Integrators who build guided vehicles and mobile test machines need a bare driving base that moves in every direction. In their aisles, a vehicle that has to turn before it can dock wastes floor. The product is a four-wheel mecanum robot chassis with its own battery and control. The customer lays a load deck or machine on top and commands the chassis by radio or a serial link. It works indoors on smooth, sometimes wet-mopped floors with short ramps. It needs an emergency stop to ISO 13850, which the customer can extend with buttons or a bumper on the deck.

The maker is a mobile-robot builder with general machining, sheet-metal and welding shops. Nearby suppliers offer castings, forgings, extrusions, mouldings, printed parts, rubber, coating, circuit assembly and standard drive parts.

| Need | Target or limit |
|---|---|
| Volume | 100 a year |
| Payload | 300 kg at most, 200 kg continuous |
| Speed | 1 m/s |
| Ramp, taken straight | 5°: continuous with 200 kg, short crossings with 300 kg |
| Supply and installed drive power | 24 V, 800 W |
| Running time, level floor, 200 kg | 2 h |
| Length × width × height | 950 × 700 × 400 mm at most |
| Height of the load face | 230 mm at most |
| Mass | 65 kg at most |
| Floor | all wheels keep contact with any one standing 5 mm low |
| Stop after loss of power, 1 m/s, level, 300 kg | within 1 m |
| Protection of the wheel drives | IP44 |
| Build cost | €4,000 at most |
| Tooling, whole product | €15,000 at most |

The designer's answer:

**1. What one wheel must do**

I allow 57 kg for the chassis. With 300 kg on top, each wheel carries 357 × 9.81 / 4 = 875 N. I take rolling resistance as 2.75% of the weight. On a 5° ramp with 200 kg, the pull is 220 N of slope and 69 N of rolling. On 180 mm wheels that is 289 × 0.09 / 4 = 6.5 N m each. With 300 kg it is 9 N m. A speed of 1 m/s is 106 rpm.

**2. The motor goes inside the wheel**

A gearmotor inboard of each wheel would be about 150 mm long. Two opposite ones would leave only 124 of the 424 mm between the wheels, where the battery has to lie. So each wheel gets a direct-drive outer-rotor motor, rated 7 N m with 11 N m peak at 150 rpm.

The rollers leave a 126 mm circle inside them, and the hub fills 124 mm of it. A 150 mm wheel with the same rollers would leave a 94 mm hub. Torque at equal length goes with diameter squared, so the motor would give about 4 N m where 5.4 is needed. That settles the 180 mm wheel.

The axle is fixed and hollow, in 42CrMo4. Two 6004 bearings stand 60 mm apart around the wheel's middle plane. At the suspension the axle is 17 mm thick with an 8 mm bore (456 mm³). The floor contact wanders along the rollers, up to 20 mm to each side of the middle plane. Wheel load and peak side force then give up to 875 × 0.064 + 122 × 0.09 = 67 N m there, or 147 MPa.

**3. Rollers that the load pushes home**

Each wheel has twelve rollers at 45°, with polyurethane treads on steel cores. Near its end a roller puts about 960 N on one needle bearing, against 2.4 kN static. The 8 mm shaft lies 2.5 mm deep in U-shaped seats that open outward. The floor presses it into them, and the M4 end screws only retain it.

**4. Four short vertical slides**

A rigid frame would lift a wheel on the 5 mm dip, and a mecanum base then drifts. A pivoting front beam would follow the floor, but the chassis would stand on three points. Midway between the axles, the half-width of support would fall from 253 to 126 mm, which is poor under a tall load. I spring each wheel separately on two 12 mm rods, with 4 mm of droop and 11 mm of rise.

- The wheel hangs 58 mm outboard of the rods. Stems inside the springs raise the upper bushes, so that the bushes stand 64 mm apart. The couple is 875 × 58 / 64 = 793 N, shared by two rods. With the contact 20 mm further out and the 122 N of side force added, the slide would jam only above a friction coefficient of about 0.35. Each rod then bends with (875 × 0.078 + 122 × 0.137) / 2 = 42 N m where it leaves its seat at the top, or 250 MPa, which hardened shafting carries.
- Springs of 15.5 N/mm a pair carry the empty frame. A 120 N/mm polyurethane buffer takes the payload, at about 8 mm of rise with 300 kg.

**5. A bolted seat that must not open**

The wheel stands 75.5 mm outboard of the rail, which puts 875 × 0.0755 = 66 N m on the seat. I allow about 100 N m for driving sideways with the contact at a roller's end. Two M8 bolts at 30 N m clamp 18.8 kN each. A 20 mm wide seat then opens at 37.5 kN × 20 / 6 = 125 N m. Torque tightening can leave a quarter less clamp, which opens it at 94 N m, so the bolts need a method with less scatter before release.

The rail tube can't take that clamping force. Welded sleeves of 16 × 3.5 mm do, at 18,750 / 137 = 137 MPa against a yield of 205.

**6. A frame on two levels**

Rails above the wheels would top out at 180 + 11 + 40 = 231 mm, over the limit before any clearance. Inside the wheels they top out at 205 mm. A battery on the rails would reach 446 mm, and one behind the rear wheels would make the chassis 966 mm long. So posts and hanger bars carry battery and electronics 79 mm below the rails, with the battery between the rear wheels.

Rails are 20 × 40 × 3 mm tube in 304. Half the payload at midspan gives 1,472 × 0.62 / 4 = 228 N m on 2,800 mm³, or 81 MPa. At the front no cross member ties the rails, so the posts and hanger bar just behind the front axle take their twist: 100 N m on 900 mm³, 111 MPa. Each roller also swings the contact across 40 mm, with 200 kg by up to 630 × 0.04 = 25 N m, or 28 MPa. Fatigue at the posts' welds and vent holes has still to be worked out. Two cross members stiffen the rear and carry a bracket with two ears.

**7. A battery that stays in**

Eight LiFePO4 cells give 25.6 V × 20 Ah = 512 Wh. They sit in a stock e-bike box, which saves a large mould. A folded cradle holds the box against a stop at its foot, and a slotted hold-down grips its rear flange with two M5 nuts. I size this for 3 g upward: about 6 kg then lift the lip with 177 N, or 177 × 17.5 / 84 = 37 MPa.

**8. Stopping, wiring and cooling**

- Either of two latching buttons in series drops the contactor and two relays on each driver. The relays short the motor phases, so braking needs no supply. The loop has a plug for the customer's own buttons.
- With a button at the rear alone, someone caught at the front couldn't reach it. The second one sits between the front wheels, on a 3 mm panel welded to the left rail. A push of 200 N puts 200 × 0.032 = 6.4 N m on 48 mm³ there, or 133 MPa. As the frame is black, a yellow plate 54 mm square lies behind each 40 mm head.
- Four drivers and a controller share a steel housing. Heat spreaders take the drivers' heat into its base.
- One 6 mm cable leaves each axle. A slit beside the housing's cable slot lets the cover lift off with everything plugged in, once the cable tie on it is cut.
- Fuses are 40 A at the pack, 30 A main, 10 A for each driver and 2 A for the logic.

**9. Where the tooling money goes**

Cast hubs and rims would need several dies for 400 wheels a year. I turn and mill them, and spend the tooling on two parts: the roller tread (4,800 a year) and the wheel cap.

**Making**

- Frame: sawn 304 tube and laser-cut sheet, folded where needed, TIG-welded in a fixture, powder-coated.
- Suspension blocks: milled C45, zinc-plated.
- Hubs and rims: 6061, turned, milled, anodised.
- Axles, roller cores, shafts and rods: turned bar.
- Housing: laser-cut sheet, with the cover folded.
- Bought: bearings, bushes, buffers, stators, rotors, cells, battery box, switchgear.

**Assembly and service**

1. Weld the sleeves and seat pads into the rails, then the whole frame. Coat it, press in the tube plugs and fit both stop buttons over their yellow plates.
2. Build the motor on its axle, and close the warmed shell and cover over the bearings.
3. Fit the inner rim. Leave the outer rim loose until all twelve rollers are seated, then tighten it and fit the cap.
4. Stack the suspension, clamp the axle in it and bolt the module under the rail. Like hands go on the diagonals.
5. Fit the housing, cables and battery. Test each wheel off the floor.

A module comes off once its two rail bolts are out, its cable's tie is cut and its driver plugs are pulled. A roller comes out once the cap and the roller's two end screws are off and the outer rim is slackened.

**Check against the brief**

| Target | Verdict |
|---|---|
| 100 a year | not shown; the shop hours for 400 hubs and 800 rims have to be worked out |
| Payload 300 kg | met only statically by the sums above, with the load centred midway between the wheels; weld fatigue and the rail bolts' clamp are open; proof load to be tested |
| 1 m/s | met ahead and sideways: 106 of 150 rpm; not shown diagonally, where two wheels need 106 × 1.41 = 150 rpm: the motor's speed on a low battery has to be worked out |
| 5° ramp | to be tested; 6.5 of 7 N m with 200 kg leaves only 7%, or 4% (6.7 N m) with 8 kg of wheel brakes, and rests on the assumed rolling resistance; 9 of 11 N m with 300 kg, for short runs below full speed |
| 24 V, 800 W | met as installed electrical input, 4 × 200 W; the 30 A fuse limits lasting input to 720 W |
| 2 h running | to be tested; 69 W of rolling at 50% efficiency plus 17 W of logic gives about 3.3 h without the wheel brakes; with 8 kg of them on board, holding them open may take 512 / 2 − 72 / 0.5 − 17 = 95 W at most |
| Envelope | 826 × 613 × 330 mm, with stop buttons and caps; to be checked with the wheel brakes, which must fit beside the axle carriers as the hubs are full |
| Load face | met ahead of the bracket: 205 of 230 mm |
| Mass | to be checked once the wheel brakes are chosen; 57 kg without them leaves 8 kg for all four |
| 5 mm dip | met: each wheel moves 1.25 mm; an empty front wheel has 2.4 mm of droop |
| Stop within 1 m | to be tested; estimate 0.7 m |
| IP44 | to be tested; O-ring, lip seal and cable sleeve provided |
| Wet-mopped floor | grip to be tested; the roller cores are only blackened and need a rustproof coat |
| Every direction, by radio or serial link | to be tested; 45° rollers, receiver and RS-485 lead are drawn |
| ISO 13850 | missed: without wheel brakes the chassis creeps on a ramp after a stop; to be tested once they are in; the stop loop's performance level, at least c, isn't worked out yet |
| Build cost, tooling | not costed; parts, labour, moulds and fixtures must be added up before release; tube frame, stock battery box and only two moulded designs serve them |

Trade-offs I accept:

- The rims clear the floor by only 5 mm.
- Rail bolt heads stand 9.6 mm above the load face, so a long deck needs recesses.
- The battery and the bracket's ears stand up to 125 mm above the load face. A flat deck can only lie ahead of them, on about 500 mm of rail, and its load must still be centred midway between the axles. The buyer has yet to be asked if that length will do, as a deck raised over the battery would break the 230 mm limit.
- A deck that reaches past the front of the rails covers the front stop button, and then needs one of its own on the loop's plug.
- The rail bolts have clearance, so wheel toe must be checked before the last tightening.

To change before release:

- There is no holding brake, so after an emergency stop or loss of power on a ramp the chassis creeps downhill. Each wheel needs a brake that closes without power, and stops and holds the chassis with 300 kg on 5°. Holding alone takes 365 × 9.81 × 0.087 × 0.09 / 4 = 7.0 N m a wheel, and stopping takes more. The brake's torque, its place beside the axle carrier, its mass and the power that keeps it open have still to be worked out, and the model doesn't have it.
- The rail bolts need a tightening method with less scatter, and the roller cores a rustproof coat.

design.py (build123d, millimetres) builds the pieces and their assembly, and ends with product, the parts list, where each made piece names the folder of its shop programs. Its other words: bodies: what moves as one, the first standing still; joins: how the copies of a body hold; joints: a tree, each at 0 in the pose drawn; holds_by: the pair that keeps a setting, or hand, or load; stops: copies that meet at the end of a range; rolls: how it runs on the floor; springs: their two ends; cables: drawn only; order: each copy with the way it comes from, and how far; show: about six seconds of the product at work; along: threaded on before the wire is fixed; bends: pressed aside as the other moves; carries: the load of its use; yearly: how many are made in a year; spec: the ratings, loads, sizes and flows of such a product; drives: what moves each axis; tools: tool points with their payload. Part 1 of 4:

FILE: design.py
"""Mecanum chassis: a welded tube frame on four sprung hub-motor wheels, with battery and controller."""

from math import atan2, cos, hypot, radians, sin, tan

from build123d import *


# ---------------------------------------------------------------- layout
WHEELBASE, TRACK, WHEEL_D = 620, 506, 180
AXLE_Z = WHEEL_D / 2
PAYLOAD_KG = 300
# Each corner: ahead or behind, left or right, and how far its top roller stands ahead of the top.
CORNERS = {"front left": (1, 1, 7), "front right": (1, -1, 6), "rear left": (-1, 1, -10), "rear right": (-1, -1, 0)}
LEAD_IN = 0.5
PITCH = {2: 0.4, 3: 0.5, 4: 0.7, 5: 0.8, 6: 1, 8: 1.25}  # ISO metric coarse
CORE = {2: 1.6, 3: 2.5, 4: 3.3, 5: 4.2, 6: 5, 8: 6.8}
CLEAR = {2: 2.2, 3: 3.4, 4: 4.5, 5: 5.5, 6: 6.6, 8: 9}

# ---------------------------------------------------------------- frame
TUBE, RAIL_H = 20, 40
TUBE_WALL, TUBE_INNER_R = 3, 1
TUBE_R = TUBE_INNER_R + TUBE_WALL
RAIL_REAR, RAIL_FRONT, RAIL_Y, RAIL_TOP = -410, 355, 177.5, 205
RAIL_BOTTOM, RAIL_MIDDLE = RAIL_TOP - RAIL_H, RAIL_TOP - RAIL_H / 2
CROSS_X, CROSS_L = (-229, -174), 2 * RAIL_Y - TUBE
HANGER_X, HANGER_L, HANGER_TOP = (RAIL_REAR + TUBE / 2, -240, -37, 245), 2 * RAIL_Y + TUBE, 86
POST_L = RAIL_BOTTOM - HANGER_TOP
VENT_D, VENT_Z = 3, 188  # they let the air out while the tubes are welded shut
RAIL_VENTS_X, CROSS_VENT_Y, HANGER_VENT_Y = (-385, -208, -95, 50, 195, 340), 140, 150
BOLT_PITCH = 40
RAIL_BOLTS_X = [end * WHEELBASE / 2 + side * BOLT_PITCH / 2 for end in (-1, 1) for side in (-1, 1)]
SLEEVE_D, SLEEVE_WALL, SLEEVE_HOLE = 16, 3.5, 16.2  # crush sleeves, as wide as the washers that bear on them, pass through the rail and are welded and dressed flush at both ends
SLEEVE_L = RAIL_H
RAIL_WASHER = (8.4, 16, 1.6)  # ISO 7089, keeps the head from sinking into the sleeve
SEAT_PAD_L, SEAT_PAD_T = 56, 4  # welded along both corners of the tube
PLUG_LIP, PLUG_DEPTH = 2, 10  # tube plugs
RAIL_ENDS = (RAIL_REAR + PLUG_LIP, RAIL_FRONT - PLUG_LIP)
BRACKET_X, BRACKET_L, BRACKET_W, BRACKET_T, BRACKET_HOLE, BRACKET_HOLE_X = -201, 74, 150, 5, 24, 3
EAR_REAR, EAR_BASE, EAR_TIP, EAR_H, EAR_Y = -228, 62, 50, 115, 22
EAR_HOLE, EAR_HOLE_AT = 10, (37, 85)
SHEET = 3  # tray and cradle
DECK_Z = HANGER_TOP + SHEET
TRAY_REAR, TRAY_FRONT, TRAY_W, TRAY_R = -72, 262, 326, 10
WING_W, WING_GAP = 368, 4
TRAY_HOLES, TRAY_HOLE_D, EARTH_AT = [(-64, 137)], 5, (-16, 118)
CRADLE_W, CRADLE_H, CRADLE_BEND, CRADLE_WALL_R = 222, 45, 3, 5
CRADLE_REAR, CRADLE_SIDE, CRADLE_REAR_W = -406, (-398, -255), 196
TONGUE_FRONT, TONGUE_R = -215, 6
TONGUE_HOLES, TONGUE_HOLE_D = [(-221, y) for y in (-97, 0, 97)], 5
STOP_Z, STOP_HOLE, STOP_HEAD, STOP_BODY = 175, 16.2, (40, 20), 17  # IEC 60947-5-5 palm button in a 16 mm panel hole; its head across and high
STOP_LABEL = (54, 25, 0.5)  # the yellow background behind each button, which clears the hold-down: its side, hole and thickness
STOP_PANEL = (64, 56)  # carries the front button; welded by one edge to the left rail's inner face
FRONT_STOP_X, FRONT_STOP_Y = RAIL_FRONT - 5, RAIL_Y - (TUBE + STOP_PANEL[0]) / 2
UPSTAND_W, UPSTAND_TOP, UPSTAND_R = 56, 226, 8  # the part of the cradle's rear wall that carries the button and the battery's hold-down
FIN_Y, FIN_Z, FIN_RAMP = 20, 105, 25  # two fins lead the battery past the button's body and stiffen the upstand
FIN_DEPTH = STOP_BODY - SHEET + 0.5
TIE_MOUNT, TIE_W = (13, 13, 4), 3

# ---------------------------------------------------------------- suspension, drawn for the left side
GUIDE_Y, GUIDE_PITCH = 195, 70
DROOP, TRAVEL = 4, 11  # down and up from where the empty chassis rides
GUIDES = [(-GUIDE_PITCH / 2, 0), (GUIDE_PITCH / 2, 0)]
MOUNT_L, MOUNT_W, MOUNT_T, MOUNT_R = 54, 42, 10, 3  # it drops in between the rod nuts, however their corners stand
MOUNT_STEP = 2  # lies against the seat pad's edge and sets the wheel's toe
MOUNT_Z = RAIL_BOTTOM - SEAT_PAD_T - MOUNT_T
BRIDGE_SCREW_Y = 203
MOUNT_SLOTS = [(-20, 4, CLEAR[5]), (0, 7, CLEAR[6]), (20, 4, CLEAR[5])]  # x, length between centres, width
BARREL_D, BRIDGE_T = 28, 14
BRIDGE_Z = MOUNT_Z - BRIDGE_T
BRIDGE_TONGUE, BRIDGE_FILLET = GUIDE_Y - RAIL_Y + TUBE / 2, 6.5  # reaches under the rail, where both rail bolts clamp it through the mount plate
ROD_D, ROD_SEAT, STUD_D, STUD_L = 12, 11, 8, 14  # h6 shafting in an H7 seat
ROD_RELIEF, ROD_TAP = (6.2, 3), (12, 16)  # neck and its length; thread and drill depth
ROD_FLATS = (10, 6)  # across and long, below the bush's way under load; a spanner holds the rod here while its nut is tightened
BARREL_LOW, BARREL_HIGH = -40, 14  # from the axle
WEB_T, WEB_LOW, WEB_FILLET, SET_SCREW_L = 22, -18, 6.5, 10
WEB_Y = BARREL_D / 2 - WEB_T / 2
# A stem rises from each barrel inside its spring and takes the upper bush: the bushes stand 64 apart, and the wheel 58 outboard of them.
STEM_D, STEM_TOP = 18, BRIDGE_Z - AXLE_Z - TRAVEL
BUSH_D, BUSH_L, BUSH_PLAY = 14, 12, 0.07  # ISO 3547 polymer bush, sold oversize for an H7 bore, in which it closes to E10 for shafts of h6 to h9
REBOUND_T, REBOUND_GRIP, STOP_WASHER = 3, 0.5, (6.6, 22, 2)  # the rubber is stretched over the rod and lies on an ISO 7094 washer
ROD_Z = AXLE_Z + BARREL_LOW - DROOP - REBOUND_T
ROD_L = BRIDGE_Z + ROD_SEAT - ROD_Z
# The coil springs, 15.5 N/mm a pair, give 70 N as drawn and still press at full droop; the empty frame puts 45 N on a front corner and 90 N on a rear one.
# The buffer, 120 N/mm, takes the payload: 200 kg lifts the wheel by 6 mm and 300 kg by 8 mm. At the end of the travel the stems meet the bridge.
SPRING_D, SPRING_WIRE, SPRING_COILS, SPRING_PRELOAD = 25, 2.5, 4.5, 4.5  # wire and coils
SPRING_L = BRIDGE_Z - AXLE_Z - BARREL_HIGH
BUFFER_D, BUFFER_GAP, BUFFER_STUD = 20, 3, 10
BUFFER_H = SPRING_L - BUFFER_GAP

# ---------------------------------------------------------------- wheel; z runs outward from its middle plane
ROLLERS, ROLLER_ANGLE, ROLLER_D, ROLLER_END_D, ROLLER_L = 12, 45, 27, 20.6, 66
ROLLER_R = (WHEEL_D - ROLLER_D) / 2
NEEDLE, NEEDLE_PLAY, NEEDLE_SEAT = (8, 12, 10), 0.03, 10.5  # ISO 3245 drawn cup HK 0810, 2.4 kN static; the seat's depth
CORE_D, CORE_BORE, SHAFT_TAP = 15, 10, (8, 11)
CORE_GROOVES, CORE_GROOVE_D, CORE_GROOVE_W = (6, 18), 13, 3  # each side of the middle; the tread keys into them
THRUST_WASHER, END_PLAY = (8.2, 15, 1.5), 0.5  # takes the drive force, which acts along the roller
LUG_AT = (ROLLER_L + END_PLAY) / 2 + THRUST_WASHER[2]
LUG_SEAT, LUG_SEAT_PLAY, LUG_SEAT_FLARE = 2.5, 0.04, 10  # the shaft's end lies in a U that opens outward, and the load presses it home; depth, play and degrees of lead-in
SHAFT_D, SHAFT_L = NEEDLE[0], 2 * (LUG_AT + LUG_SEAT)
BEARING_AT = ROLLER_L / 2 - NEEDLE_SEAT
RIM_D, RIM_IN, RIM_OUT = 170, 22, 37
LUG_T, NOTCH_SIDE, NOTCH_END, POCKET_SIDE, POCKET_END, LUG_HOLE = 6, 13, 68, 4.2, 72, 4.2
HUB_D, HUB_HALF, BOSS_D, BOSS_END = 124, 32, 72, -41
RIM_PLAY, PILOT_PLAY = 0.6, 0.06
HUB_PCD, HUB_SCREWS, HUB_TAP = 116, 6, (12.5, 15.5)
CAP_D, CAP_FACE_D, CAP_SKIRT, CAP_H = 164, 138, 7, 16.5
CAP_WALL, CAP_PCD, CAP_SCREWS, CAP_WELL, CAP_FLOOR, CAP_RIB, DRAFT = 2.5, 94, 3, 9, 3.5, 1.6, 1.5
CAP_BOSS_R, CAP_ROOT_R = CAP_WALL / 2, 0.7  # at the roots of the bosses; at the centring rib and round the floors of the screw wells
CAP_TURN = 180 / HUB_SCREWS

# ---------------------------------------------------------------- hub motor
HUB_BEARING, HUB_BEARING_AT = (20, 42, 12, 27), 24  # 6004
STATOR_D, STATOR_BORE, STACK, SLOTS = 96, 56, 30, 27
YOKE_R, SHOE_R, TOOTH_W, SLOT_MOUTH, WINDING_END = 33, 45.5, 4, 2, 20
ROTOR_D, ROTOR_L, MAGNETS, MAGNET_T, AIR_GAP = 108, 34, 30, 2.5, 0.5
SHELL_MOUTH, SHELL_STEP_D, CHAMBER_D, CHAMBER_END, NOSE_D, NOSE_END = -29, 100, 36, 44, 50, 48
MAGNET_D, MAGNET_H, MAGNET_SEAT = 6, 3, 2  # magnetised across its diameter, 1.2 from the encoder chip
SEAL_D, SEAL_T, LIP_SQUEEZE = 32, 4, 0.25  # ISO 6194 lip seal 25 x 32 x 4
SPACER_D, SPACER_BORE, SPACER_FLANGE = 25, 20.05, (28, 2)  # the axle nut clamps carrier, spacer and inner ring against the collar; the seal runs on it
O_RING_CORD, GROOVE_D, GROOVE_W, GROOVE_AT = 1.5, 105.7, 2, SHELL_MOUTH + 1.2  # ISO 3601 groove for an O-ring 105 x 1.5, squeezed 23%
MOTOR_CABLE, SLEEVE_GRIP, SLEEVE_COLLAR = 6, (8.5, 12), 2  # the cable's sleeve in the axle, squeezed 20%
AXLE_BORE, AXLE_MOUTH, COLLAR_D, COLLAR_END, STATOR_SEAT_D, AXLE_END = 8, 11, 28, -8, 24, 38
AXLE_SEAT_D, AXLE_THREAD, AXLE_PITCH, AXLE_THREAD_L, AXLE_RELIEF, AXLE_FLAT = 17, 16, 1.5, 9, (13.6, 3), 7.5
AXLE_SHOULDER = GUIDE_Y + BARREL_D / 2 - TRACK / 2
JOURNAL_END = AXLE_SHOULDER + 0.5  # stays clear of the carrier
AXLE_NUT_AT = AXLE_SHOULDER - WEB_T
AXLE_TIP = AXLE_NUT_AT - AXLE_THREAD_L
FLAT_AT, FLAT_L = AXLE_SHOULDER - WEB_T / 2, 8
KEY, KEY_H, KEY_L, KEY_AT, KEY_SEAT, KEYWAY_TOP = 8, 7, 18, 7, 4, 15.3  # DIN 6885 A 8 x 7 x 18
WINDOW_W, WINDOW_L, WINDOW_AT = 6, 13, -16  # the leads leave the axle here
PRESS, SLIP, GLUE_GAP, END_FLOAT = 0.04, 0.03, 0.1, 0.2  # off or onto a shaft, and along it
JOURNAL_D = HUB_BEARING[0] + 0.01  # ground k5
HUB_SEAT_D, ROLLER_SEAT_D = HUB_BEARING[1] - 0.02, NEEDLE[1] - 0.025  # N7 and R6, as the outer rings turn in aluminium and in a thin wall
FLANGE_D, FLANGE_T, RECESS_D = 60, 2, 46  # stator carrier
NECK_D, NECK_END = 36, 22
BOARD_T = 1.6
ENCODER_D, ENCODER_SCREWS, ENCODER_TAP, ENCODER_GAP = 32, [(0, -7), (0, 7)], (5, 7), 1
HALL_R, HALL_ARC, HALL_PAD_R = (26, 52.5), 56, 28.5

# ---------------------------------------------------------------- controller housing, about its middle
HOUSING_AT, HOUSING_L, HOUSING_W, BASE_W, BASE_T, BASE_R = (39, -68), 364, 138, 180, 3, 8
COVER_T, COVER_BEND, COVER_GAP, PILLAR_H = 2, 2, 0.3, 50
PILLAR_IN = 8.5
BASE_TOP = DECK_Z + BASE_T
COVER_TOP = BASE_TOP + PILLAR_H + COVER_T
COVER_H = PILLAR_H + COVER_T - COVER_GAP
PILLARS = [(x * (HOUSING_L / 2 - PILLAR_IN), y * (HOUSING_W / 2 - PILLAR_IN)) for x in (-1, 1) for y in (-1, 1)]
FLANGE_Y = (BASE_W + HOUSING_W) / 4
BASE_SCREWS = [(x, y * FLANGE_Y) for x in (-102, 172) for y in (-1, 1)]
BASE_HOLES = [(x, y * FLANGE_Y, d) for x, d in ((-141, 7), (0, CLEAR[4]), (102, CLEAR[4]), (141, CLEAR[4])) for y in (-1, 1)]
ENTRY_AT, ENTRY_L, ENTRY_W, GROMMET_T = (1, 50), 84, 20, 1.5
SLIT_X, SLIT_W = -10, 8  # the cables slip out here, so the cover lifts off with all of them plugged in
STANDOFF_D, STANDOFF_L = 4.2, 8
BOARD_Z = DECK_Z + STANDOFF_L
DRIVER_SIZE, DRIVER_PITCH, DRIVER_ROWS, DRIVER_Y = (60, 116), 52, (-54, 6, 54), -6
DRIVERS = {"front left": (74, DRIVER_Y), "front right": (139, DRIVER_Y), "rear left": (-74, DRIVER_Y), "rear right": (-139, DRIVER_Y)}
DRIVER_PLUGS = {"supply": (-21, -20), "phases": (0, 27), "sensors": (0, -53), "bus in": (-25, -40), "bus out": (25, -40)}
TERMINAL_STEP, TERMINAL_TOP = 5.08, 10  # MSTB power terminal
HEADER_H = {"VH": 11, "XH": 7, "PH": 6, "ZH": 4.5}  # JST headers by series
SPREADER, SPREADER_Y, PAD_T = (44, 16, 4), 2, 1.25  # the board squeezes the pad 20%
CONTROLLER_AT, CONTROLLER_SIZE, CONTROLLER_PITCH = (0, 34), (80, 56), (72, 48)
CONTROLLER_PLUGS = {"supply": (-27, -22), "coil": (-18, -23), "stop": (-10, -23), "deck stop": (-3, -23), "rear bus": (8, -23), "front bus": (23, -23),
                    "receiver": (-34, -6), "user": (34, -4), "front stop": (34, 5)}
# Each two-pin plug is of another series and pitch, so that its lead fits no other header; only the two stop buttons' leads may change places
CONTROLLER_SERIES = dict.fromkeys(CONTROLLER_PLUGS, "PH") | {"supply": "VH", "coil": "XH", "deck stop": "ZH"}
LAMP_AT = (19, 15)
GEAR = {"Fuse holder": (-32, -32), "Contactor": (-3, -32)}
GEAR_L, GEAR_FOOT, GEAR_PITCH, GEAR_BODY, POST_H = 68, 3, 60, 50, 10  # foot, body and M5 terminal posts of both
HOLDER_W, HOLDER_H = 20, 12
CONTACTOR_W, CONTACTOR_H, LEDGE_H, BARRIER = 28, 30, 10, (2, 24, 24)  # its posts stand on a ledge, with a barrier between them
CONTACTOR_POSTS, COIL_TABS, COIL_TAB = [(-8, -9), (8, -9)], [(-6, 14), (6, 14)], (6.3, 0.8, 5)
BLOCK_AT, BLOCK = (27, -41), (28, 50, 22)  # push-in terminals, shrouded; one half for each pole
BLOCK_ENTRIES, ENTRY_SINK = [(9, 0, 6), *[(x, y, 4) for x in (-9, -3, 3) for y in (-5, 5)]], 2  # x, y and diameter of a pole's feed and its six taps
LOGIC_FUSE_AT, LOGIC_FUSE = (27, -5), (30, 10, 18)  # holder for an ISO 8820-3 mini blade fuse, which pulls out upward
LOCK_WASHER, LUG_TONGUE, LUG_BARREL = (4.1, 7.6, 0.9), (9, 1), (6.5, 7, 17)  # DIN 127 washer; DIN 46234 ring terminal, its barrel across, from and to
ANGLED_TONGUE, ANGLED_BARREL = (10, 1), (5.5, 9.5, 14)  # M5 lug bent up; its barrel across, from the post, and high
FLANGE_NUT = (5, 8, 5, 11.8)  # DIN 6923: thread, flats, height, flange
DRIVER_HOLES = [(x * DRIVER_PITCH / 2, y) for x in (-1, 1) for y in DRIVER_ROWS]
CONTROLLER_HOLES = [(x * CONTROLLER_PITCH[0] / 2, y * CONTROLLER_PITCH[1] / 2) for x in (-1, 1) for y in (-1, 1)]
STANDOFFS = [(x + u, y + v) for x, y in DRIVERS.values() for u, v in DRIVER_HOLES] + [(CONTROLLER_AT[0] + u, CONTROLLER_AT[1] + v) for u, v in CONTROLLER_HOLES]
GEAR_STUDS = [(x, y + v * GEAR_PITCH / 2) for x, y in GEAR.values() for v in (-1, 1)]
CLINCH_HOLES = [(*place, diameter) for places, diameter in ((STANDOFFS, STANDOFF_D), (PILLARS, 4), (GEAR_STUDS, 3)) for place in places]
RECEIVER_AT, RECEIVER = (-72, -92), (74, 58, 7)
XT90_AT, XT90_TURN, XT90 = (-75, -30), 54, (15, 22, 10)

# ---------------------------------------------------------------- battery in a stock e-bike box, about the middle of its underside
BATTERY_X, CASE_L, CASE_W, CASE_H, CASE_R = -314, 146, 196, 148, 8
CASE_WALL, CASE_DRAFT, INSERT_BOSS, INSERT_HOLE, LIP = 3, 1, (8, 10), (4, 8), (2, 2.5, 0.3)  # lip: thickness, height, play
RIDGE_L, RIDGE_W, RIDGE_T, RIDGE_R = 166, 206, 4, 14
LID_SCREWS = [(x * 78.5, y * 82) for x in (-1, 1) for y in (-1, 1)]
LID_L, LID_W, LID_TOP, LID_R, DECK_H = 148, 176, 224, 4, 11
DECK_TOP = LID_TOP + DECK_H
DECK_FOOT, DECK_REAR, DECK_W, FINGER_END, TONGUE_END = -72, -55, 152, 48, 26
GRIP_SLOT, GRIP_SLOT_REAR, SIDE_NOTCH = (40.5, 57), -18, (-45, -22, 68)
HUMP_FRONT, HUMP_BASE, HUMP_H = -21, 37, 6
SOCKET_Z, SOCKET_BAY, SOCKET_BODY, SOCKET_FLANGE, SOCKET_SCREW = 227, (54, 212), (20, 22, 18), (9, 44, 26), 17
FINGER_DISH, FINGER_DISH_X = (16, 56, 0.5), 57
PORT_Z, PORT, PORT_BOSS = 166, (32, 14, 3), (12, 5, -4)  # the blanked charging port at the front; its boss across, high, and off the middle
WEAVE_PITCH, WEAVE_D, WEAVE_DEPTH = 10, 4.5, 0.4  # the woven texture is a field of dimples
WEAVE_FIELDS = {LID_TOP: [(55, 70, 35, 80), (70, 70, 0, 30), (-70, 50, 80, 80)], DECK_TOP + HUMP_H: [(-50, -30, 0, 10)],
                DECK_TOP: [(-15, 20, 0, 35), (-50, -25, 25, 65), (-15, 40, 65, 70)]}
SLOPE_FIELDS = [(-5, 5, 35, 70)]
HANDLE_REACH, HANDLE_W, HANDLE_ARM, HANDLE_BAR, HANDLE_T, HANDLE_R, HANDLE_SWING = 48, 106, 11.5, 13, 11, 22, 146
HINGE_Z, PIN_D, PIN_HOLE, PIN_L = LID_TOP + 6, 3, 2.95, 40  # the grooved pin's three ridges, which bite into the lid, are left off
SOCKET_WALL_X = DECK_REAR + CASE_WALL
CELL, CELLS, TERMINAL_PITCH, TERMINAL_D, TERMINAL_H = (100, 21, 140), 8, 60, 10, 5  # LiFePO4 3.2 V 20 Ah; the block is centred under the handle
CELL_TOP = CASE_WALL + CELL[2] + TERMINAL_H
CELLS_Y = [(k - (CELLS - 1) / 2) * CELL[1] for k in range(CELLS)]
LINK_W, LINK_T, FENCE = 12, 1.5, (2, 8, 0.5)
BMS, BMS_Z = (10, 100, 60), 70
PAD_W, PAD_H, PAD_TOP = 25, 32, 0.6  # foam pads: width, height and the share of their thickness that is left at the top
SIDE_PAD_T, SIDE_PAD_X, REAR_PAD_T, REAR_PAD_Y = 18, 40, 26, 70  # squeezed 30%, they press the battery against its stop
PAD_Z = HANGER_TOP + CRADLE_H - PAD_H
BATTERY_STOP = (120, 16)
BATTERY_STOP_X = BATTERY_X + CASE_L / 2 - (CASE_H - BATTERY_STOP[1]) * tan(radians(CASE_DRAFT))
# The hold-down's lip lies on the battery's rear flange; with the stop at the case's foot it also keeps the front from swinging up
HOLD_DOWN_H, HOLD_DOWN_OVERLAP, HOLD_DOWN_SLOT, HOLD_DOWN_R = 38, 7, 3, 3  # its slots take up the box's height
HOLD_DOWN_X, HOLD_DOWN_TOP = CRADLE_REAR - SHEET, DECK_Z + CASE_H + RIDGE_T + SHEET
HOLD_DOWN_LIP = BATTERY_X - RIDGE_L / 2 + HOLD_DOWN_OVERLAP - HOLD_DOWN_X
WELD_SCREW, WELD_SCREW_PITCH, WELD_SCREW_Z = (5, 12, 12, 2), 20, 217  # DIN 34817: thread, length, head across and high
WELD_SCREW_PLAY = 0.5  # more room in the slots, as the screws are welded where they lie in their holes
FUSE_PITCH, FUSE_TAB, FUSE_BODY = 30, (41, 12, 0.8), (16, 12, 8)  # MIDI strip fuse, ISO 8820-5 SF30
PACK_HOLDER_AT = (47, 10)  # bonded on the cells' front shoulder, clear of their vents

# ---------------------------------------------------------------- turned outlines: radius, z and a chamfer at that corner
SEAT_END = HUB_BEARING_AT + HUB_BEARING[2]
ROD_OUTSIDE = [(0, ROD_L + STUD_L), (STUD_D / 2, ROD_L + STUD_L, 1), (STUD_D / 2, ROD_L), (ROD_D / 2, ROD_L, LEAD_IN), (ROD_D / 2, 0, LEAD_IN), (0, 0)]
AXLE_OUTBOARD = [(0, AXLE_END), (JOURNAL_D / 2, AXLE_END, LEAD_IN), (JOURNAL_D / 2, HUB_BEARING_AT), ((STATOR_SEAT_D + PRESS) / 2, HUB_BEARING_AT, 0.3),
                 ((STATOR_SEAT_D + PRESS) / 2, COLLAR_END), (COLLAR_D / 2, COLLAR_END, 0.3), (COLLAR_D / 2, WINDOW_AT)]
AXLE_INBOARD = [(0, AXLE_TIP), (AXLE_THREAD / 2, AXLE_TIP, 1), (AXLE_THREAD / 2, AXLE_NUT_AT + AXLE_RELIEF[1]), ((AXLE_SEAT_D - SLIP) / 2, AXLE_NUT_AT + AXLE_RELIEF[1], 0.3),
                ((AXLE_SEAT_D - SLIP) / 2, JOURNAL_END), (JOURNAL_D / 2, JOURNAL_END, LEAD_IN), (JOURNAL_D / 2, -HUB_BEARING_AT),
                (COLLAR_D / 2, -HUB_BEARING_AT, 1), (COLLAR_D / 2, WINDOW_AT)]
SPACER_OUTSIDE = [(SPACER_BORE / 2, -SEAT_END), (SPACER_D / 2, -SEAT_END, LEAD_IN), (SPACER_D / 2, AXLE_SHOULDER + SPACER_FLANGE[1]), (SPACER_FLANGE[0] / 2, AXLE_SHOULDER + SPACER_FLANGE[1]),
                  (SPACER_FLANGE[0] / 2, AXLE_SHOULDER)]
SPACER_INSIDE = [(SPACER_D / 2, -SEAT_END), (SPACER_BORE / 2, -SEAT_END, 0.3), (SPACER_BORE / 2, AXLE_SHOULDER)]
STATOR_CARRIER_OUTSIDE = [(RECESS_D / 2, -STACK / 2), ((STATOR_BORE - GLUE_GAP) / 2, -STACK / 2, LEAD_IN), ((STATOR_BORE - GLUE_GAP) / 2, STACK / 2), (FLANGE_D / 2, STACK / 2), (FLANGE_D / 2, STACK / 2 + FLANGE_T)]
STATOR_CARRIER_NECK = [(NECK_D / 2, NECK_END), (NECK_D / 2, STACK / 2 + FLANGE_T), (FLANGE_D / 2, STACK / 2 + FLANGE_T)]
STATOR_CARRIER_INSIDE = [(RECESS_D / 2, -STACK / 2), (RECESS_D / 2, COLLAR_END), (STATOR_SEAT_D / 2, COLLAR_END, LEAD_IN), (STATOR_SEAT_D / 2, NECK_END)]
SHELL_OUTSIDE = [(0, NOSE_END), (NOSE_D / 2, NOSE_END, 1), (NOSE_D / 2, RIM_OUT - LEAD_IN), ((BOSS_D - PILOT_PLAY) / 2, RIM_OUT - LEAD_IN, LEAD_IN), ((BOSS_D - PILOT_PLAY) / 2, HUB_HALF),
                 (HUB_D / 2, HUB_HALF, LEAD_IN), (HUB_D / 2, SHELL_MOUTH)]
SHELL_INSIDE = [(HUB_D / 2, SHELL_MOUTH), (ROTOR_D / 2, SHELL_MOUTH, 0.8), (ROTOR_D / 2, ROTOR_L / 2), (SHELL_STEP_D / 2, ROTOR_L / 2), (SHELL_STEP_D / 2, HUB_BEARING_AT),
                (HUB_SEAT_D / 2, HUB_BEARING_AT, LEAD_IN), (HUB_SEAT_D / 2, SEAT_END), (CHAMBER_D / 2, SEAT_END), (CHAMBER_D / 2, CHAMBER_END), (0, CHAMBER_END)]
COVER_INBOARD = [(SEAL_D / 2, BOSS_END), ((BOSS_D - PILOT_PLAY) / 2, BOSS_END, 1), ((BOSS_D - PILOT_PLAY) / 2, -HUB_HALF), (HUB_D / 2, -HUB_HALF, LEAD_IN), (HUB_D / 2, SHELL_MOUTH)]
COVER_SPIGOT = [(HUB_BEARING[1] / 2 + 1, -HUB_BEARING_AT), ((ROTOR_D - PILOT_PLAY) / 2, -HUB_BEARING_AT, LEAD_IN), ((ROTOR_D - PILOT_PLAY) / 2, SHELL_MOUTH), (HUB_D / 2, SHELL_MOUTH)]
COVER_INSIDE = [(HUB_BEARING[1] / 2 + 1, -HUB_BEARING_AT), (HUB_SEAT_D / 2, -HUB_BEARING_AT, LEAD_IN), (HUB_SEAT_D / 2, -SEAT_END - END_FLOAT), (CHAMBER_D / 2, -SEAT_END - END_FLOAT),
                (CHAMBER_D / 2, -SEAT_END - 1), (SEAL_D / 2, -SEAT_END - 1, 0.3), (SEAL_D / 2, BOSS_END)]
RIM_INSIDE = [(RIM_D / 2, RIM_IN), ((HUB_D + RIM_PLAY) / 2, RIM_IN, LEAD_IN), ((HUB_D + RIM_PLAY) / 2, HUB_HALF), (BOSS_D / 2, HUB_HALF, LEAD_IN), (BOSS_D / 2, RIM_OUT)]
CORE_SEAT = [(CORE_D / 2, ROLLER_L / 2), (ROLLER_SEAT_D / 2, ROLLER_L / 2, 0.3), (ROLLER_SEAT_D / 2, BEARING_AT), (CORE_BORE / 2, BEARING_AT)]
CORE_SKIN = [*[corner for z in CORE_GROOVES for corner in ((CORE_D / 2, z - CORE_GROOVE_W / 2), (CORE_GROOVE_D / 2, z - CORE_GROOVE_W / 2), (CORE_GROOVE_D / 2, z + CORE_GROOVE_W / 2),
                                                           (CORE_D / 2, z + CORE_GROOVE_W / 2))], (CORE_D / 2, ROLLER_L / 2)]
SHAFT_END = [(0, SHAFT_L / 2), (SHAFT_D / 2, SHAFT_L / 2, 0.3), (SHAFT_D / 2, SHAFT_L / 2 - 1)]

UP = (Align.CENTER, Align.CENTER, Align.MIN)
DOWN = (Align.CENTER, Align.CENTER, Align.MAX)


# ---------------------------------------------------------------- sketches and features that many pieces share
def chamfered(outline):
    """The corners of a turned outline, with each chamfer put in."""
    corners = []
    for k, (r, z, *size) in enumerate(outline):
        for other in (outline[k - 1], outline[k + 1]) if size else ():
            part = size[0] / hypot(other[0] - r, other[1] - z)
            corners.append((r + (other[0] - r) * part, z + (other[1] - z) * part))
        if not size:
            corners.append((r, z))
    return corners


def half_section(*runs):
    """The face to revolve about z, from runs of corners that follow each other round it."""
    corners = list(dict.fromkeys(corner for run in runs for corner in run))
    with BuildSketch(Plane.XZ, mode=Mode.PRIVATE) as section:
        with BuildLine():
            Polyline(*corners, close=True)
        make_face()
    return section.sketch


def mirrored(corners):
    return [(r, -z) for r, z in reversed(corners)]


def bolt_circle(diameter, count, turn=0):
    return [(diameter / 2 * cos(a := radians(turn + 360 * k / count)), diameter / 2 * sin(a)) for k in range(count)]


def tapped_hole(size, depths):
    """What tap and drill take out of a blind hole that goes down from z = 0."""
    with BuildPart(mode=Mode.PRIVATE) as hole:
        Cylinder(size / 2, depths[0], align=DOWN)
        Cylinder(CORE[size] / 2, depths[1], align=DOWN)
    return hole.part


def ring(bore, outside, height):
    with BuildPart() as part:
        Cylinder(outside / 2, height, align=UP)
        Hole(bore / 2)
    return part.part


def tube_section(plane, height):
    with BuildSketch(plane, mode=Mode.PRIVATE) as section:
        RectangleRounded(TUBE, height, TUBE_R)
        RectangleRounded(TUBE - 2 * TUBE_WALL, height - 2 * TUBE_WALL, TUBE_INNER_R, mode=Mode.SUBTRACT)
    return section.sketch


def folded_wall(plane, height, thickness, radius):
    """A wall and its bend, seen along the bend; the origin is the outer corner, the floor lies toward -x."""
    outer = radius + thickness
    with BuildSketch(plane, mode=Mode.PRIVATE) as section:
        with Locations((-outer, outer)):
            Circle(outer)
            Circle(radius, mode=Mode.SUBTRACT)
            Rectangle(outer, outer, align=(Align.MIN, Align.MAX), mode=Mode.INTERSECT)
        with Locations((0, outer)):
            Rectangle(thickness, height - outer, align=(Align.MAX, Align.MIN))
    return section.sketch


# ---------------------------------------------------------------- frame
def make_side_rail():
    with BuildPart() as part:
        extrude(tube_section(Plane.YZ.offset(RAIL_ENDS[0]), RAIL_H), RAIL_ENDS[1] - RAIL_ENDS[0])
        with Locations([(x, 0, 0) for x in RAIL_BOLTS_X]):
            Hole(SLEEVE_HOLE / 2)
        with Locations([Pos(x, 0, VENT_Z - RAIL_MIDDLE) * Rot(90, 0, 0) for x in RAIL_VENTS_X]):
            Hole(VENT_D / 2)
    return part.part


def make_crush_sleeve():
    return ring(SLEEVE_D - 2 * SLEEVE_WALL, SLEEVE_D, SLEEVE_L)


def make_seat_pad():
    with BuildPart() as part:
        Box(SEAT_PAD_L, TUBE, SEAT_PAD_T, align=DOWN)
        with GridLocations(BOLT_PITCH, 0, 2, 1):
            Hole(CLEAR[8] / 2)
    return part.part


def make_cross_member():
    with BuildPart() as part:
        extrude(tube_section(Plane.XZ, RAIL_H), CROSS_L / 2, both=True)
        with Locations([Pos(0, y * CROSS_VENT_Y, VENT_Z - RAIL_MIDDLE) * Rot(0, 90, 0) for y in (-1, 1)]):
            Cylinder(VENT_D / 2, TUBE, align=UP, mode=Mode.SUBTRACT)
    return part.part


def make_hanger_bar():
    with BuildPart() as part:
        extrude(tube_section(Plane.XZ, TUBE), HANGER_L / 2, both=True)
        with Locations([Pos(0, y * HANGER_VENT_Y, 0) * Rot(0, 90, 0) for y in (-1, 1)]):
            Cylinder(VENT_D / 2, TUBE, align=UP, mode=Mode.SUBTRACT)
    return part.part


def make_post():
    with BuildPart() as part:
        extrude(tube_section(Plane.XY, TUBE), POST_L)
        with Locations(Plane.XZ * Pos(0, POST_L / 2)):
            Cylinder(VENT_D / 2, TUBE, align=DOWN, mode=Mode.SUBTRACT)
    return part.part


def make_tube_plug(height):
    with BuildPart() as part:
        with BuildSketch():
            RectangleRounded(TUBE, height, TUBE_R)
        extrude(amount=PLUG_LIP)
        with BuildSketch():
            RectangleRounded(TUBE - 2 * TUBE_WALL, height - 2 * TUBE_WALL, TUBE_INNER_R)
            Rectangle(TUBE - 2 * TUBE_WALL - 3, height - 2 * TUBE_WALL - 3, mode=Mode.SUBTRACT)
        extrude(amount=-PLUG_DEPTH)
    return part.part


def make_bracket_plate():
    with BuildPart() as part:
        with BuildSketch():
            RectangleRounded(BRACKET_L, BRACKET_W, 3)
        extrude(amount=BRACKET_T)
        with Locations((BRACKET_HOLE_X, 0)):
            Hole(BRACKET_HOLE / 2)
    return part.part


def make_bracket_ear():
    with BuildPart() as part:
        with BuildSketch() as outline:
            Polygon((0, 0), (EAR_BASE, 0), (EAR_TIP, EAR_H), (0, EAR_H), align=None)
            fillet(outline.vertices().group_by(Axis.Y)[-1], 3)
        extrude(amount=BRACKET_T)
        with Locations(EAR_HOLE_AT):
            Hole(EAR_HOLE / 2)
    return part.part


TRAY_TAPS = [(HOUSING_AT[0] + x, HOUSING_AT[1] + y) for x, y in BASE_SCREWS] + [EARTH_AT]


def make_tray():
    wing_rear, wing_front = HANGER_X[2] + TUBE / 2 + WING_GAP, HANGER_X[3] - TUBE / 2 - WING_GAP
    with BuildPart() as part:
        with BuildSketch() as outline:
            with Locations(((TRAY_REAR + TRAY_FRONT) / 2, 0)):
                RectangleRounded(TRAY_FRONT - TRAY_REAR, TRAY_W, TRAY_R)
            with Locations(((wing_rear + wing_front) / 2, 0)):
                RectangleRounded(wing_front - wing_rear, WING_W, 5)
            fillet([v for v in outline.vertices() if abs(abs(v.Y) - TRAY_W / 2) < 0.01 and wing_rear - 1 < v.X < wing_front + 1], TRAY_R)
        extrude(amount=SHEET)
        with Locations(TRAY_HOLES):
            Hole(TRAY_HOLE_D / 2)
        with Locations(TRAY_TAPS):
            Hole(4 / 2)
    return part.part


def cradle_floor():
    """The flat of the cradle's floor, up to where its bends begin."""
    bend = CRADLE_BEND + SHEET
    with BuildSketch(mode=Mode.PRIVATE) as floor:
        with Locations((CRADLE_REAR + bend, 0)):
            Rectangle(TONGUE_FRONT - CRADLE_REAR - bend, CRADLE_W - 2 * bend, align=(Align.MIN, Align.CENTER))
        fillet(floor.vertices().group_by(Axis.X)[-1], TONGUE_R)
        with Locations([(CRADLE_SIDE[1], y * (CRADLE_W / 2 - bend)) for y in (-1, 1)]):
            Rectangle(SHEET, 2 * SHEET, align=(Align.MIN, Align.CENTER), mode=Mode.SUBTRACT)  # bend relief
        with Locations([(CRADLE_REAR, y * CRADLE_W / 2) for y in (-1, 1)]):
            Rectangle(2 * (CRADLE_SIDE[0] - CRADLE_REAR), CRADLE_W - CRADLE_REAR_W, mode=Mode.SUBTRACT)  # corner relief
        with Locations(TONGUE_HOLES):
            Circle(TONGUE_HOLE_D / 2, mode=Mode.SUBTRACT)
    return floor.sketch


def upstand(plane):
    """The upstand with the holes for stop button and weld screws, from the top of the cradle's rear wall at the origin."""
    foot = HANGER_TOP + CRADLE_H
    with BuildSketch(plane, mode=Mode.PRIVATE) as outline:
        Rectangle(UPSTAND_W, UPSTAND_TOP - foot, align=(Align.CENTER, Align.MIN))
        fillet(outline.vertices().group_by(Axis.Y)[-1], UPSTAND_R)
        with Locations((0, STOP_Z - foot)):
            Circle(STOP_HOLE / 2, mode=Mode.SUBTRACT)
        with Locations((0, WELD_SCREW_Z - foot)), GridLocations(WELD_SCREW_PITCH, 0, 2, 1):
            Circle(CLEAR[WELD_SCREW[0]] / 2, mode=Mode.SUBTRACT)
    return outline.sketch


def make_cradle():
    with BuildPart() as part:
        extrude(cradle_floor(), SHEET)
        for side in (-1, 1):
            wall = Plane((sum(CRADLE_SIDE) / 2, side * CRADLE_W / 2, 0), x_dir=(0, side, 0), z_dir=(side, 0, 0))
            extrude(folded_wall(wall, CRADLE_H, SHEET, CRADLE_BEND), (CRADLE_SIDE[1] - CRADLE_SIDE[0]) / 2, both=True)
        extrude(folded_wall(Plane((CRADLE_REAR, 0, 0), x_dir=(-1, 0, 0), z_dir=(0, 1, 0)), CRADLE_H, SHEET, CRADLE_BEND), CRADLE_REAR_W / 2, both=True)
        fillet([e for e in part.edges().group_by(Axis.Z)[-1] if e.length < SHEET + 0.1], CRADLE_WALL_R)
        extrude(upstand(Plane((CRADLE_REAR, 0, CRADLE_H), x_dir=(0, 1, 0), z_dir=(1, 0, 0))), SHEET)
    return part.part


def make_guide_fin():
    """Seen from its side; x runs from the upstand toward the battery."""
    height = UPSTAND_TOP - FIN_Z
    with BuildPart() as part:
        with BuildSketch() as outline:
            Polygon((0, 0), (FIN_DEPTH, 0), (FIN_DEPTH, height - FIN_RAMP), (SHEET, height), (0, height), align=None)
            fillet(outline.vertices().group_by(Axis.X)[-1], CRADLE_WALL_R)
        extrude(amount=SHEET)
    return part.part


def make_battery_stop():
    with BuildPart() as part:
        with BuildSketch() as outline:
            Rectangle(*BATTERY_STOP, align=(Align.CENTER, Align.MIN))
            fillet(outline.vertices().group_by(Axis.Y)[-1], CRADLE_WALL_R)
        extrude(amount=SHEET)
    return part.part


def hold_down_slots(plane):
    """The hold-down's two slots, from the foot of its leg at the origin."""
    with BuildSketch(plane, mode=Mode.PRIVATE) as slots:
        with Locations((0, WELD_SCREW_Z - HOLD_DOWN_TOP + HOLD_DOWN_H)), GridLocations(WELD_SCREW_PITCH, 0, 2, 1):
            SlotCenterToCenter(HOLD_DOWN_SLOT, CLEAR[WELD_SCREW[0]] + WELD_SCREW_PLAY, rotation=90)
    return slots.sketch


def make_hold_down():
    """The origin lies in the middle of the fold's outer corner; the lip points along x and the leg down."""
    with BuildPart() as part:
        extrude(folded_wall(Plane((0, 0, 0), x_dir=(-1, 0, 0), z_dir=(0, -1, 0)), HOLD_DOWN_H, SHEET, CRADLE_BEND), UPSTAND_W / 2, both=True)
        with Locations((HOLD_DOWN_LIP, 0, 0)):
            Box(HOLD_DOWN_LIP - CRADLE_BEND - SHEET, UPSTAND_W, SHEET, align=(Align.MAX, Align.CENTER, Align.MAX))
        fillet(part.edges().filter_by(Axis.Z).group_by(Axis.X)[-1] + part.edges().filter_by(Axis.X).group_by(Axis.Z)[0], HOLD_DOWN_R)
        extrude(hold_down_slots(Plane((0, 0, -HOLD_DOWN_H), x_dir=(0, 1, 0), z_dir=(1, 0, 0))), SHEET, mode=Mode.SUBTRACT)
    return part.part


def make_pad(thickness):
    """Seen from its side; x runs from the cradle's wall to the battery, which the slope at the top leads in."""
    with BuildPart() as part:
        with BuildSketch():
            Polygon((0, 0), (thickness, 0), (thickness, PAD_H / 2), (thickness * PAD_TOP, PAD_H), (0, PAD_H), align=None)
        extrude(amount=PAD_W)
    return part.part


def make_side_pad():
    return make_pad(SIDE_PAD_T)


def make_rear_pad():
    return make_pad(REAR_PAD_T)


def make_stop_panel():
    """Seen from the front end; the hole's middle is the origin and the edge at +x meets the rail."""
    with BuildPart() as part:
        with BuildSketch() as outline:
            Rectangle(*STOP_PANEL)
            fillet(outline.vertices().group_by(Axis.X)[0], CRADLE_WALL_R)
        extrude(amount=SHEET)
        Hole(STOP_HOLE / 2)
    return part.part


def make_stop_background():
    """The origin lies on the panel's outer face."""
    side, hole, thickness = STOP_LABEL
    with BuildPart() as part:
        with BuildSketch():
            RectangleRounded(side, side, 3)
            Circle(hole / 2, mode=Mode.SUBTRACT)
        extrude(amount=thickness)
    return part.part


def make_stop_button():
    """The origin lies on the panel's outer face."""
    diameter, height = STOP_HEAD
    with BuildPart() as part:
        with Locations((0, 0, height)):
            Cylinder(diameter / 2, height / 2 - 2, align=DOWN)
        fillet(part.edges().sort_by(Axis.Z)[-1], 6)
        Cylinder(18 / 2, height, align=UP)
        Cylinder(24 / 2, 5, align=UP)
        Cylinder(16 / 2, STOP_BODY, align=DOWN)
    return part.part


# ---------------------------------------------------------------- suspension
def make_mount_plate():
    """The origin lies on the underside, midway between the rail bolts."""
    with BuildPart() as part:
        with BuildSketch():
            with Locations((0, (MOUNT_W - TUBE) / 2)):
                RectangleRounded(MOUNT_L, MOUNT_W, MOUNT_R)
            for x, length, width in MOUNT_SLOTS:
                with Locations((x, BRIDGE_SCREW_Y - RAIL_Y - length / 2)):
                    SlotCenterToCenter(length, width, rotation=90, mode=Mode.SUBTRACT)
        extrude(amount=MOUNT_T + MOUNT_STEP)
        with Locations((0, 0, MOUNT_T)):
            Box(MOUNT_L, TUBE, MOUNT_STEP, align=UP, mode=Mode.SUBTRACT)
        with GridLocations(BOLT_PITCH, 0, 2, 1):
            Hole(CLEAR[8] / 2)
    return part.part


BRIDGE_TAPS = [(x, BRIDGE_SCREW_Y - GUIDE_Y) for x, _, _ in MOUNT_SLOTS]
RAIL_BOLT_TAPS = [(side * BOLT_PITCH / 2, RAIL_Y - GUIDE_Y) for side in (-1, 1)]


def make_bridge():
    with BuildPart() as part:
        with BuildSketch() as outline:
            SlotCenterToCenter(GUIDE_PITCH, BARREL_D)
            Rectangle(SEAT_PAD_L, BRIDGE_TONGUE, align=(Align.CENTER, Align.MAX))
            fillet([v for v in outline.vertices().group_by(Axis.Y)[1] if abs(v.X) < GUIDE_PITCH / 2 - 1], BRIDGE_FILLET)
            fillet(outline.vertices().group_by(Axis.Y)[0], MOUNT_R)
        extrude(amount=BRIDGE_T)
        with Locations(GUIDES):
            Hole(CLEAR[STUD_D] / 2)
            Cylinder(ROD_D / 2, ROD_SEAT, align=UP, mode=Mode.SUBTRACT)
            Cone(ROD_D / 2 + LEAD_IN, ROD_D / 2, LEAD_IN, align=UP, mode=Mode.SUBTRACT)
        with Locations(BRIDGE_TAPS):
            Hole(5 / 2)
        with Locations(RAIL_BOLT_TAPS):
            Hole(8 / 2)
        Hole(6 / 2)  # buffer
    return part.part


def carrier_outline():
    with BuildSketch(mode=Mode.PRIVATE) as outline:
        with Locations(GUIDES):
            Circle(BARREL_D / 2)
        with Locations((0, WEB_Y)):
            Rectangle(GUIDE_PITCH, WEB_T)
        fillet([v for v in outline.vertices() if abs(v.Y - WEB_Y + WEB_T / 2) < 0.01], WEB_FILLET)
    return outline.sketch

def make_axle_carrier():
    """The origin lies on the axle, in the plane of the guide rods."""
    with BuildPart() as part:
        extrude(carrier_outline().moved(Pos(0, 0, WEB_LOW)), BARREL_HIGH - WEB_LOW)
        with Locations(GUIDES):
            Cylinder(BARREL_D / 2, -BARREL_LOW, align=DOWN)
            Cylinder(STEM_D / 2, STEM_TOP, align=UP)
            Hole(BUSH_D / 2)
            with Locations(Pos(0, 0, STEM_TOP), Pos(0, 0, BARREL_LOW) * Rot(180, 0, 0)):
                Cone(BUSH_D / 2, BUSH_D / 2 + LEAD_IN, LEAD_IN, align=DOWN, mode=Mode.SUBTRACT)
        with Locations(Pos(0, BARREL_D / 2, 0) * Rot(-90, 0, 0)):
            CounterSinkHole(AXLE_SEAT_D / 2, AXLE_SEAT_D / 2 + LEAD_IN, WEB_T, 90)
        with Locations((0, WEB_Y, 0)):
            Cylinder(6 / 2, -WEB_LOW, align=DOWN, mode=Mode.SUBTRACT)  # set screw
    return part.part


def make_guide_rod():
    neck, length = ROD_RELIEF
    with BuildPart() as part:
        revolve(half_section(chamfered(ROD_OUTSIDE)), Axis.Z)
        revolve(half_section([(neck / 2, ROD_L), (ROD_D, ROD_L), (ROD_D, ROD_L + length), (neck / 2, ROD_L + length)]), Axis.Z, mode=Mode.SUBTRACT)
        with Locations(Rot(180, 0, 0)):
            add(tapped_hole(6, ROD_TAP), mode=Mode.SUBTRACT)
        with GridLocations(ROD_FLATS[0] + ROD_D, 0, 2, 1):
            Box(ROD_D, ROD_D, ROD_FLATS[1], align=UP, mode=Mode.SUBTRACT)
    return part.part


def make_spring():
    return ring(SPRING_D - 2 * SPRING_WIRE, SPRING_D, SPRING_L)


def make_rebound_washer():
    return ring(ROD_D - REBOUND_GRIP, BARREL_D, REBOUND_T)


def make_buffer():
    with BuildPart() as part:
        Cylinder(BUFFER_D / 2, BUFFER_H, align=UP)
        fillet(part.edges().sort_by(Axis.Z)[-1], 2)
        Cylinder(6 / 2, BUFFER_STUD, align=DOWN)
    return part.part


# ---------------------------------------------------------------- hub motor
def make_axle():
    neck, length = AXLE_RELIEF
    with BuildPart() as part:
        revolve(half_section(chamfered(AXLE_OUTBOARD), chamfered(AXLE_INBOARD)[::-1]), Axis.Z)
        revolve(half_section([(neck / 2, AXLE_NUT_AT), (COLLAR_D, AXLE_NUT_AT), (COLLAR_D, AXLE_NUT_AT + length), (neck / 2, AXLE_NUT_AT + length)]), Axis.Z, mode=Mode.SUBTRACT)
        with Locations(Pos(0, 0, AXLE_END), Pos(0, 0, AXLE_TIP) * Rot(180, 0, 0)):
            CounterSinkHole(AXLE_BORE / 2, AXLE_MOUTH / 2, AXLE_END - AXLE_TIP, 90)  # spares the cable's jacket and the encoder's joints
        with BuildSketch(Plane.YZ.offset(KEY_SEAT - STATOR_SEAT_D / 2)):
            with Locations((0, KEY_AT)):
                SlotOverall(KEY_L, KEY, rotation=90)
        extrude(amount=-KEY, mode=Mode.SUBTRACT)
        with BuildSketch(Plane.YZ):
            with Locations((0, WINDOW_AT)):
                SlotOverall(WINDOW_L, WINDOW_W, rotation=90)
        extrude(amount=-COLLAR_D, mode=Mode.SUBTRACT)
        with Locations((-AXLE_FLAT, 0, FLAT_AT)):
            Box(AXLE_SEAT_D, AXLE_SEAT_D, FLAT_L, align=(Align.MAX, Align.CENTER, Align.CENTER), mode=Mode.SUBTRACT)
        with Locations([(x, y, AXLE_END) for x, y in ENCODER_SCREWS]):
            add(tapped_hole(2, ENCODER_TAP), mode=Mode.SUBTRACT)
    return part.part


def make_key():
    with BuildPart() as part:
        with BuildSketch(Plane.YZ):
            SlotOverall(KEY_L, KEY, rotation=90)
        extrude(amount=-KEY_H)
    return part.part


def make_axle_spacer():
    with BuildPart() as part:
        revolve(half_section(chamfered(SPACER_OUTSIDE)[1:], chamfered(SPACER_INSIDE)[:0:-1]), Axis.Z)
    return part.part


def make_stator_carrier():
    with BuildPart() as part:
        revolve(half_section(chamfered(STATOR_CARRIER_OUTSIDE), STATOR_CARRIER_NECK[::-1], chamfered(STATOR_CARRIER_INSIDE)[::-1]), Axis.Z)
        Box(KEYWAY_TOP, KEY, 2 * STACK, align=(Align.MIN, Align.CENTER, Align.CENTER), mode=Mode.SUBTRACT)
    return part.part


def make_stator():
    with BuildPart() as part:
        with BuildSketch():
            Circle(STATOR_D / 2)
            Circle(SHOE_R, mode=Mode.SUBTRACT)
            with PolarLocations(SHOE_R, SLOTS, 180 / SLOTS):
                Rectangle(STATOR_D - 2 * SHOE_R + 2, SLOT_MOUTH, mode=Mode.SUBTRACT)
            with PolarLocations((YOKE_R + SHOE_R) / 2, SLOTS):
                Rectangle(SHOE_R - YOKE_R + 2, TOOTH_W)
            Circle(YOKE_R)
            Circle(STATOR_BORE / 2, mode=Mode.SUBTRACT)
        extrude(amount=STACK / 2, both=True)
    return part.part


def make_winding():
    inner, outer = YOKE_R + 0.5, SHOE_R - 0.5
    with BuildPart() as part:
        revolve(half_section(chamfered([(inner, 0), (inner, -WINDING_END), (outer, -WINDING_END, 2), (outer, WINDING_END, 2), (inner, WINDING_END, 2), (inner, 0)])), Axis.Z)
        with PolarLocations((inner + outer) / 2, SLOTS):
            Box(outer - inner + 2, TOOTH_W, STACK, mode=Mode.SUBTRACT)
        with PolarLocations((inner + outer) / 2, SLOTS, 180 / SLOTS):
            Box(outer - inner + 2, 0.6, 2 * WINDING_END, mode=Mode.SUBTRACT)
        revolve(half_section([(inner - 2, -WINDING_END), (inner + 1, -WINDING_END), (inner + 1, -STACK / 2 - 1), (inner - 2, -STACK / 2 - 1)]), Axis.Z)  # joins the coils
    return part.part


def make_rotor():
    with BuildPart() as part:
        with BuildSketch():
            Circle((ROTOR_D - GLUE_GAP) / 2)
            Circle(STATOR_D / 2 + AIR_GAP, mode=Mode.SUBTRACT)
            with PolarLocations(STATOR_D / 2 + AIR_GAP, MAGNETS):
                Rectangle(2 * MAGNET_T, 1, mode=Mode.SUBTRACT)
        extrude(amount=ROTOR_L / 2, both=True)
    return part.part


def make_hub_shell():
    with BuildPart() as part:
        revolve(half_section(chamfered(SHELL_OUTSIDE), chamfered(SHELL_INSIDE)), Axis.Z)
        with Locations((0, 0, CHAMBER_END)):
            Cylinder((MAGNET_D + 0.1) / 2, MAGNET_SEAT, align=UP, mode=Mode.SUBTRACT)
        with Locations(Pos(0, 0, HUB_HALF), Pos(0, 0, SHELL_MOUTH) * Rot(180, 0, 0)), PolarLocations(HUB_PCD / 2, HUB_SCREWS):
            add(tapped_hole(4, HUB_TAP), mode=Mode.SUBTRACT)
    return part.part


def make_hub_cover():
    with BuildPart() as part:
        revolve(half_section(chamfered(COVER_INBOARD), chamfered(COVER_SPIGOT)[::-1], chamfered(COVER_INSIDE)), Axis.Z)
        revolve(half_section([(GROOVE_D / 2, GROOVE_AT), (HUB_D / 2, GROOVE_AT), (HUB_D / 2, GROOVE_AT + GROOVE_W), (GROOVE_D / 2, GROOVE_AT + GROOVE_W)]), Axis.Z, mode=Mode.SUBTRACT)
        with PolarLocations(HUB_PCD / 2, HUB_SCREWS):
            Hole(CLEAR[4] / 2)
    return part.part


def make_hall_board():
    half = radians(HALL_ARC / 2)
    with BuildPart() as part:
        with BuildSketch():
            Circle(HALL_R[1])
            Circle(HALL_R[0], mode=Mode.SUBTRACT)
            Polygon((0, 0), (STATOR_D * cos(half), -STATOR_D * sin(half)), (STATOR_D * cos(half), STATOR_D * sin(half)), align=None, mode=Mode.INTERSECT)
        extrude(amount=BOARD_T)
    return part.part


def make_encoder_board():
    with BuildPart() as part:
        Cylinder(ENCODER_D / 2, BOARD_T, align=UP)
        with Locations(ENCODER_SCREWS):
            Hole(CLEAR[2] / 2)
    return part.part


def make_magnet():
    with BuildPart() as part:
        Cylinder(MAGNET_D / 2, MAGNET_H, align=UP)
        chamfer(part.edges().filter_by(GeomType.CIRCLE), 0.15)
    return part.part


def make_shaft_seal():
    bore, lip = SPACER_D / 2, SPACER_D / 2 - LIP_SQUEEZE
    with BuildPart() as part:
        revolve(half_section([(bore + 0.5, 0), (SEAL_D / 2, 0), (SEAL_D / 2, SEAL_T), (SEAL_D / 2 - 1, SEAL_T), (SEAL_D / 2 - 1, 1), (bore + 1.5, 1), (bore + 1, SEAL_T - 0.5), (lip, SEAL_T - 0.5), (lip, SEAL_T - 1.5)]), Axis.Z)
    return part.part


def make_o_ring():
    """As it sits, stretched onto the floor of its groove."""
    with BuildPart() as part:
        Torus((GROOVE_D + O_RING_CORD) / 2, O_RING_CORD / 2)
    return part.part


def make_cable_sleeve():
    """Seals the axle's bore and grips the motor cable; z points into the axle."""
    diameter, length = SLEEVE_GRIP
    with BuildPart() as part:
        revolve(half_section([(MOTOR_CABLE / 2, -SLEEVE_COLLAR), (AXLE_MOUTH / 2, -SLEEVE_COLLAR), (AXLE_MOUTH / 2, 0), (diameter / 2, (AXLE_MOUTH - diameter) / 2), (diameter / 2, length - 1),
                              (AXLE_BORE / 2 - 0.2, length), (MOTOR_CABLE / 2, length)]), Axis.Z)
    return part.part


# ---------------------------------------------------------------- mecanum wheel
def vee_tip(along, across):
    """Where a point of a roller, so far along and across its axis, lies round the wheel and along the axle."""
    slope = radians(ROLLER_ANGLE)
    return along * sin(slope) - across * cos(slope), along * cos(slope) + across * sin(slope)


NOTCH_TIP, POCKET_TIP = vee_tip(LUG_AT, NOTCH_SIDE), vee_tip(LUG_AT + LUG_T, -POCKET_SIDE)


def vee_groove(end, beside, tip, face):
    """A radial 90 degree groove with a conical inner end, from its tip out through a face of the rim."""
    rise = (face - tip) * 1.1
    with BuildPart(mode=Mode.PRIVATE) as groove:
        with BuildSketch(Plane.YZ.offset(end)):
            with BuildLine():
                Polyline((beside, tip), (beside + abs(rise), tip + rise), (beside - abs(rise), tip + rise), close=True)
            make_face()
        extrude(amount=RIM_D / 2 - end)
        with Locations(Pos(end, beside, tip) * Rot(0 if rise > 0 else 180, 0, 0)):
            Cone(0, abs(rise), abs(rise), arc_size=180, rotation=(0, 0, 90), align=None)
    return groove.part


def roller_place(hand):
    return Pos(ROLLER_R, 0, 0) * Rot(-hand * ROLLER_ANGLE, 0, 0)


def lug_seat():
    """What the cutter takes out of a lug for the shaft's end, in the roller's coordinates."""
    radius, flare = (SHAFT_D + LUG_SEAT_PLAY) / 2, radians(LUG_SEAT_FLARE)
    start = (-radius * sin(flare), radius * cos(flare))
    mouth = (SHAFT_D, start[1] + (SHAFT_D - start[0]) * tan(flare))
    with BuildPart(mode=Mode.PRIVATE) as seat:
        with BuildSketch(Plane.XY.offset(SHAFT_L / 2)):
            with BuildLine():
                Polyline(start, mouth, (mouth[0], -mouth[1]), (start[0], -start[1]))
                ThreePointArc((start[0], -start[1]), (-radius, 0), start)
            make_face()
        extrude(amount=LUG_SEAT + 1, dir=(0, 0, -1))
    return seat.part
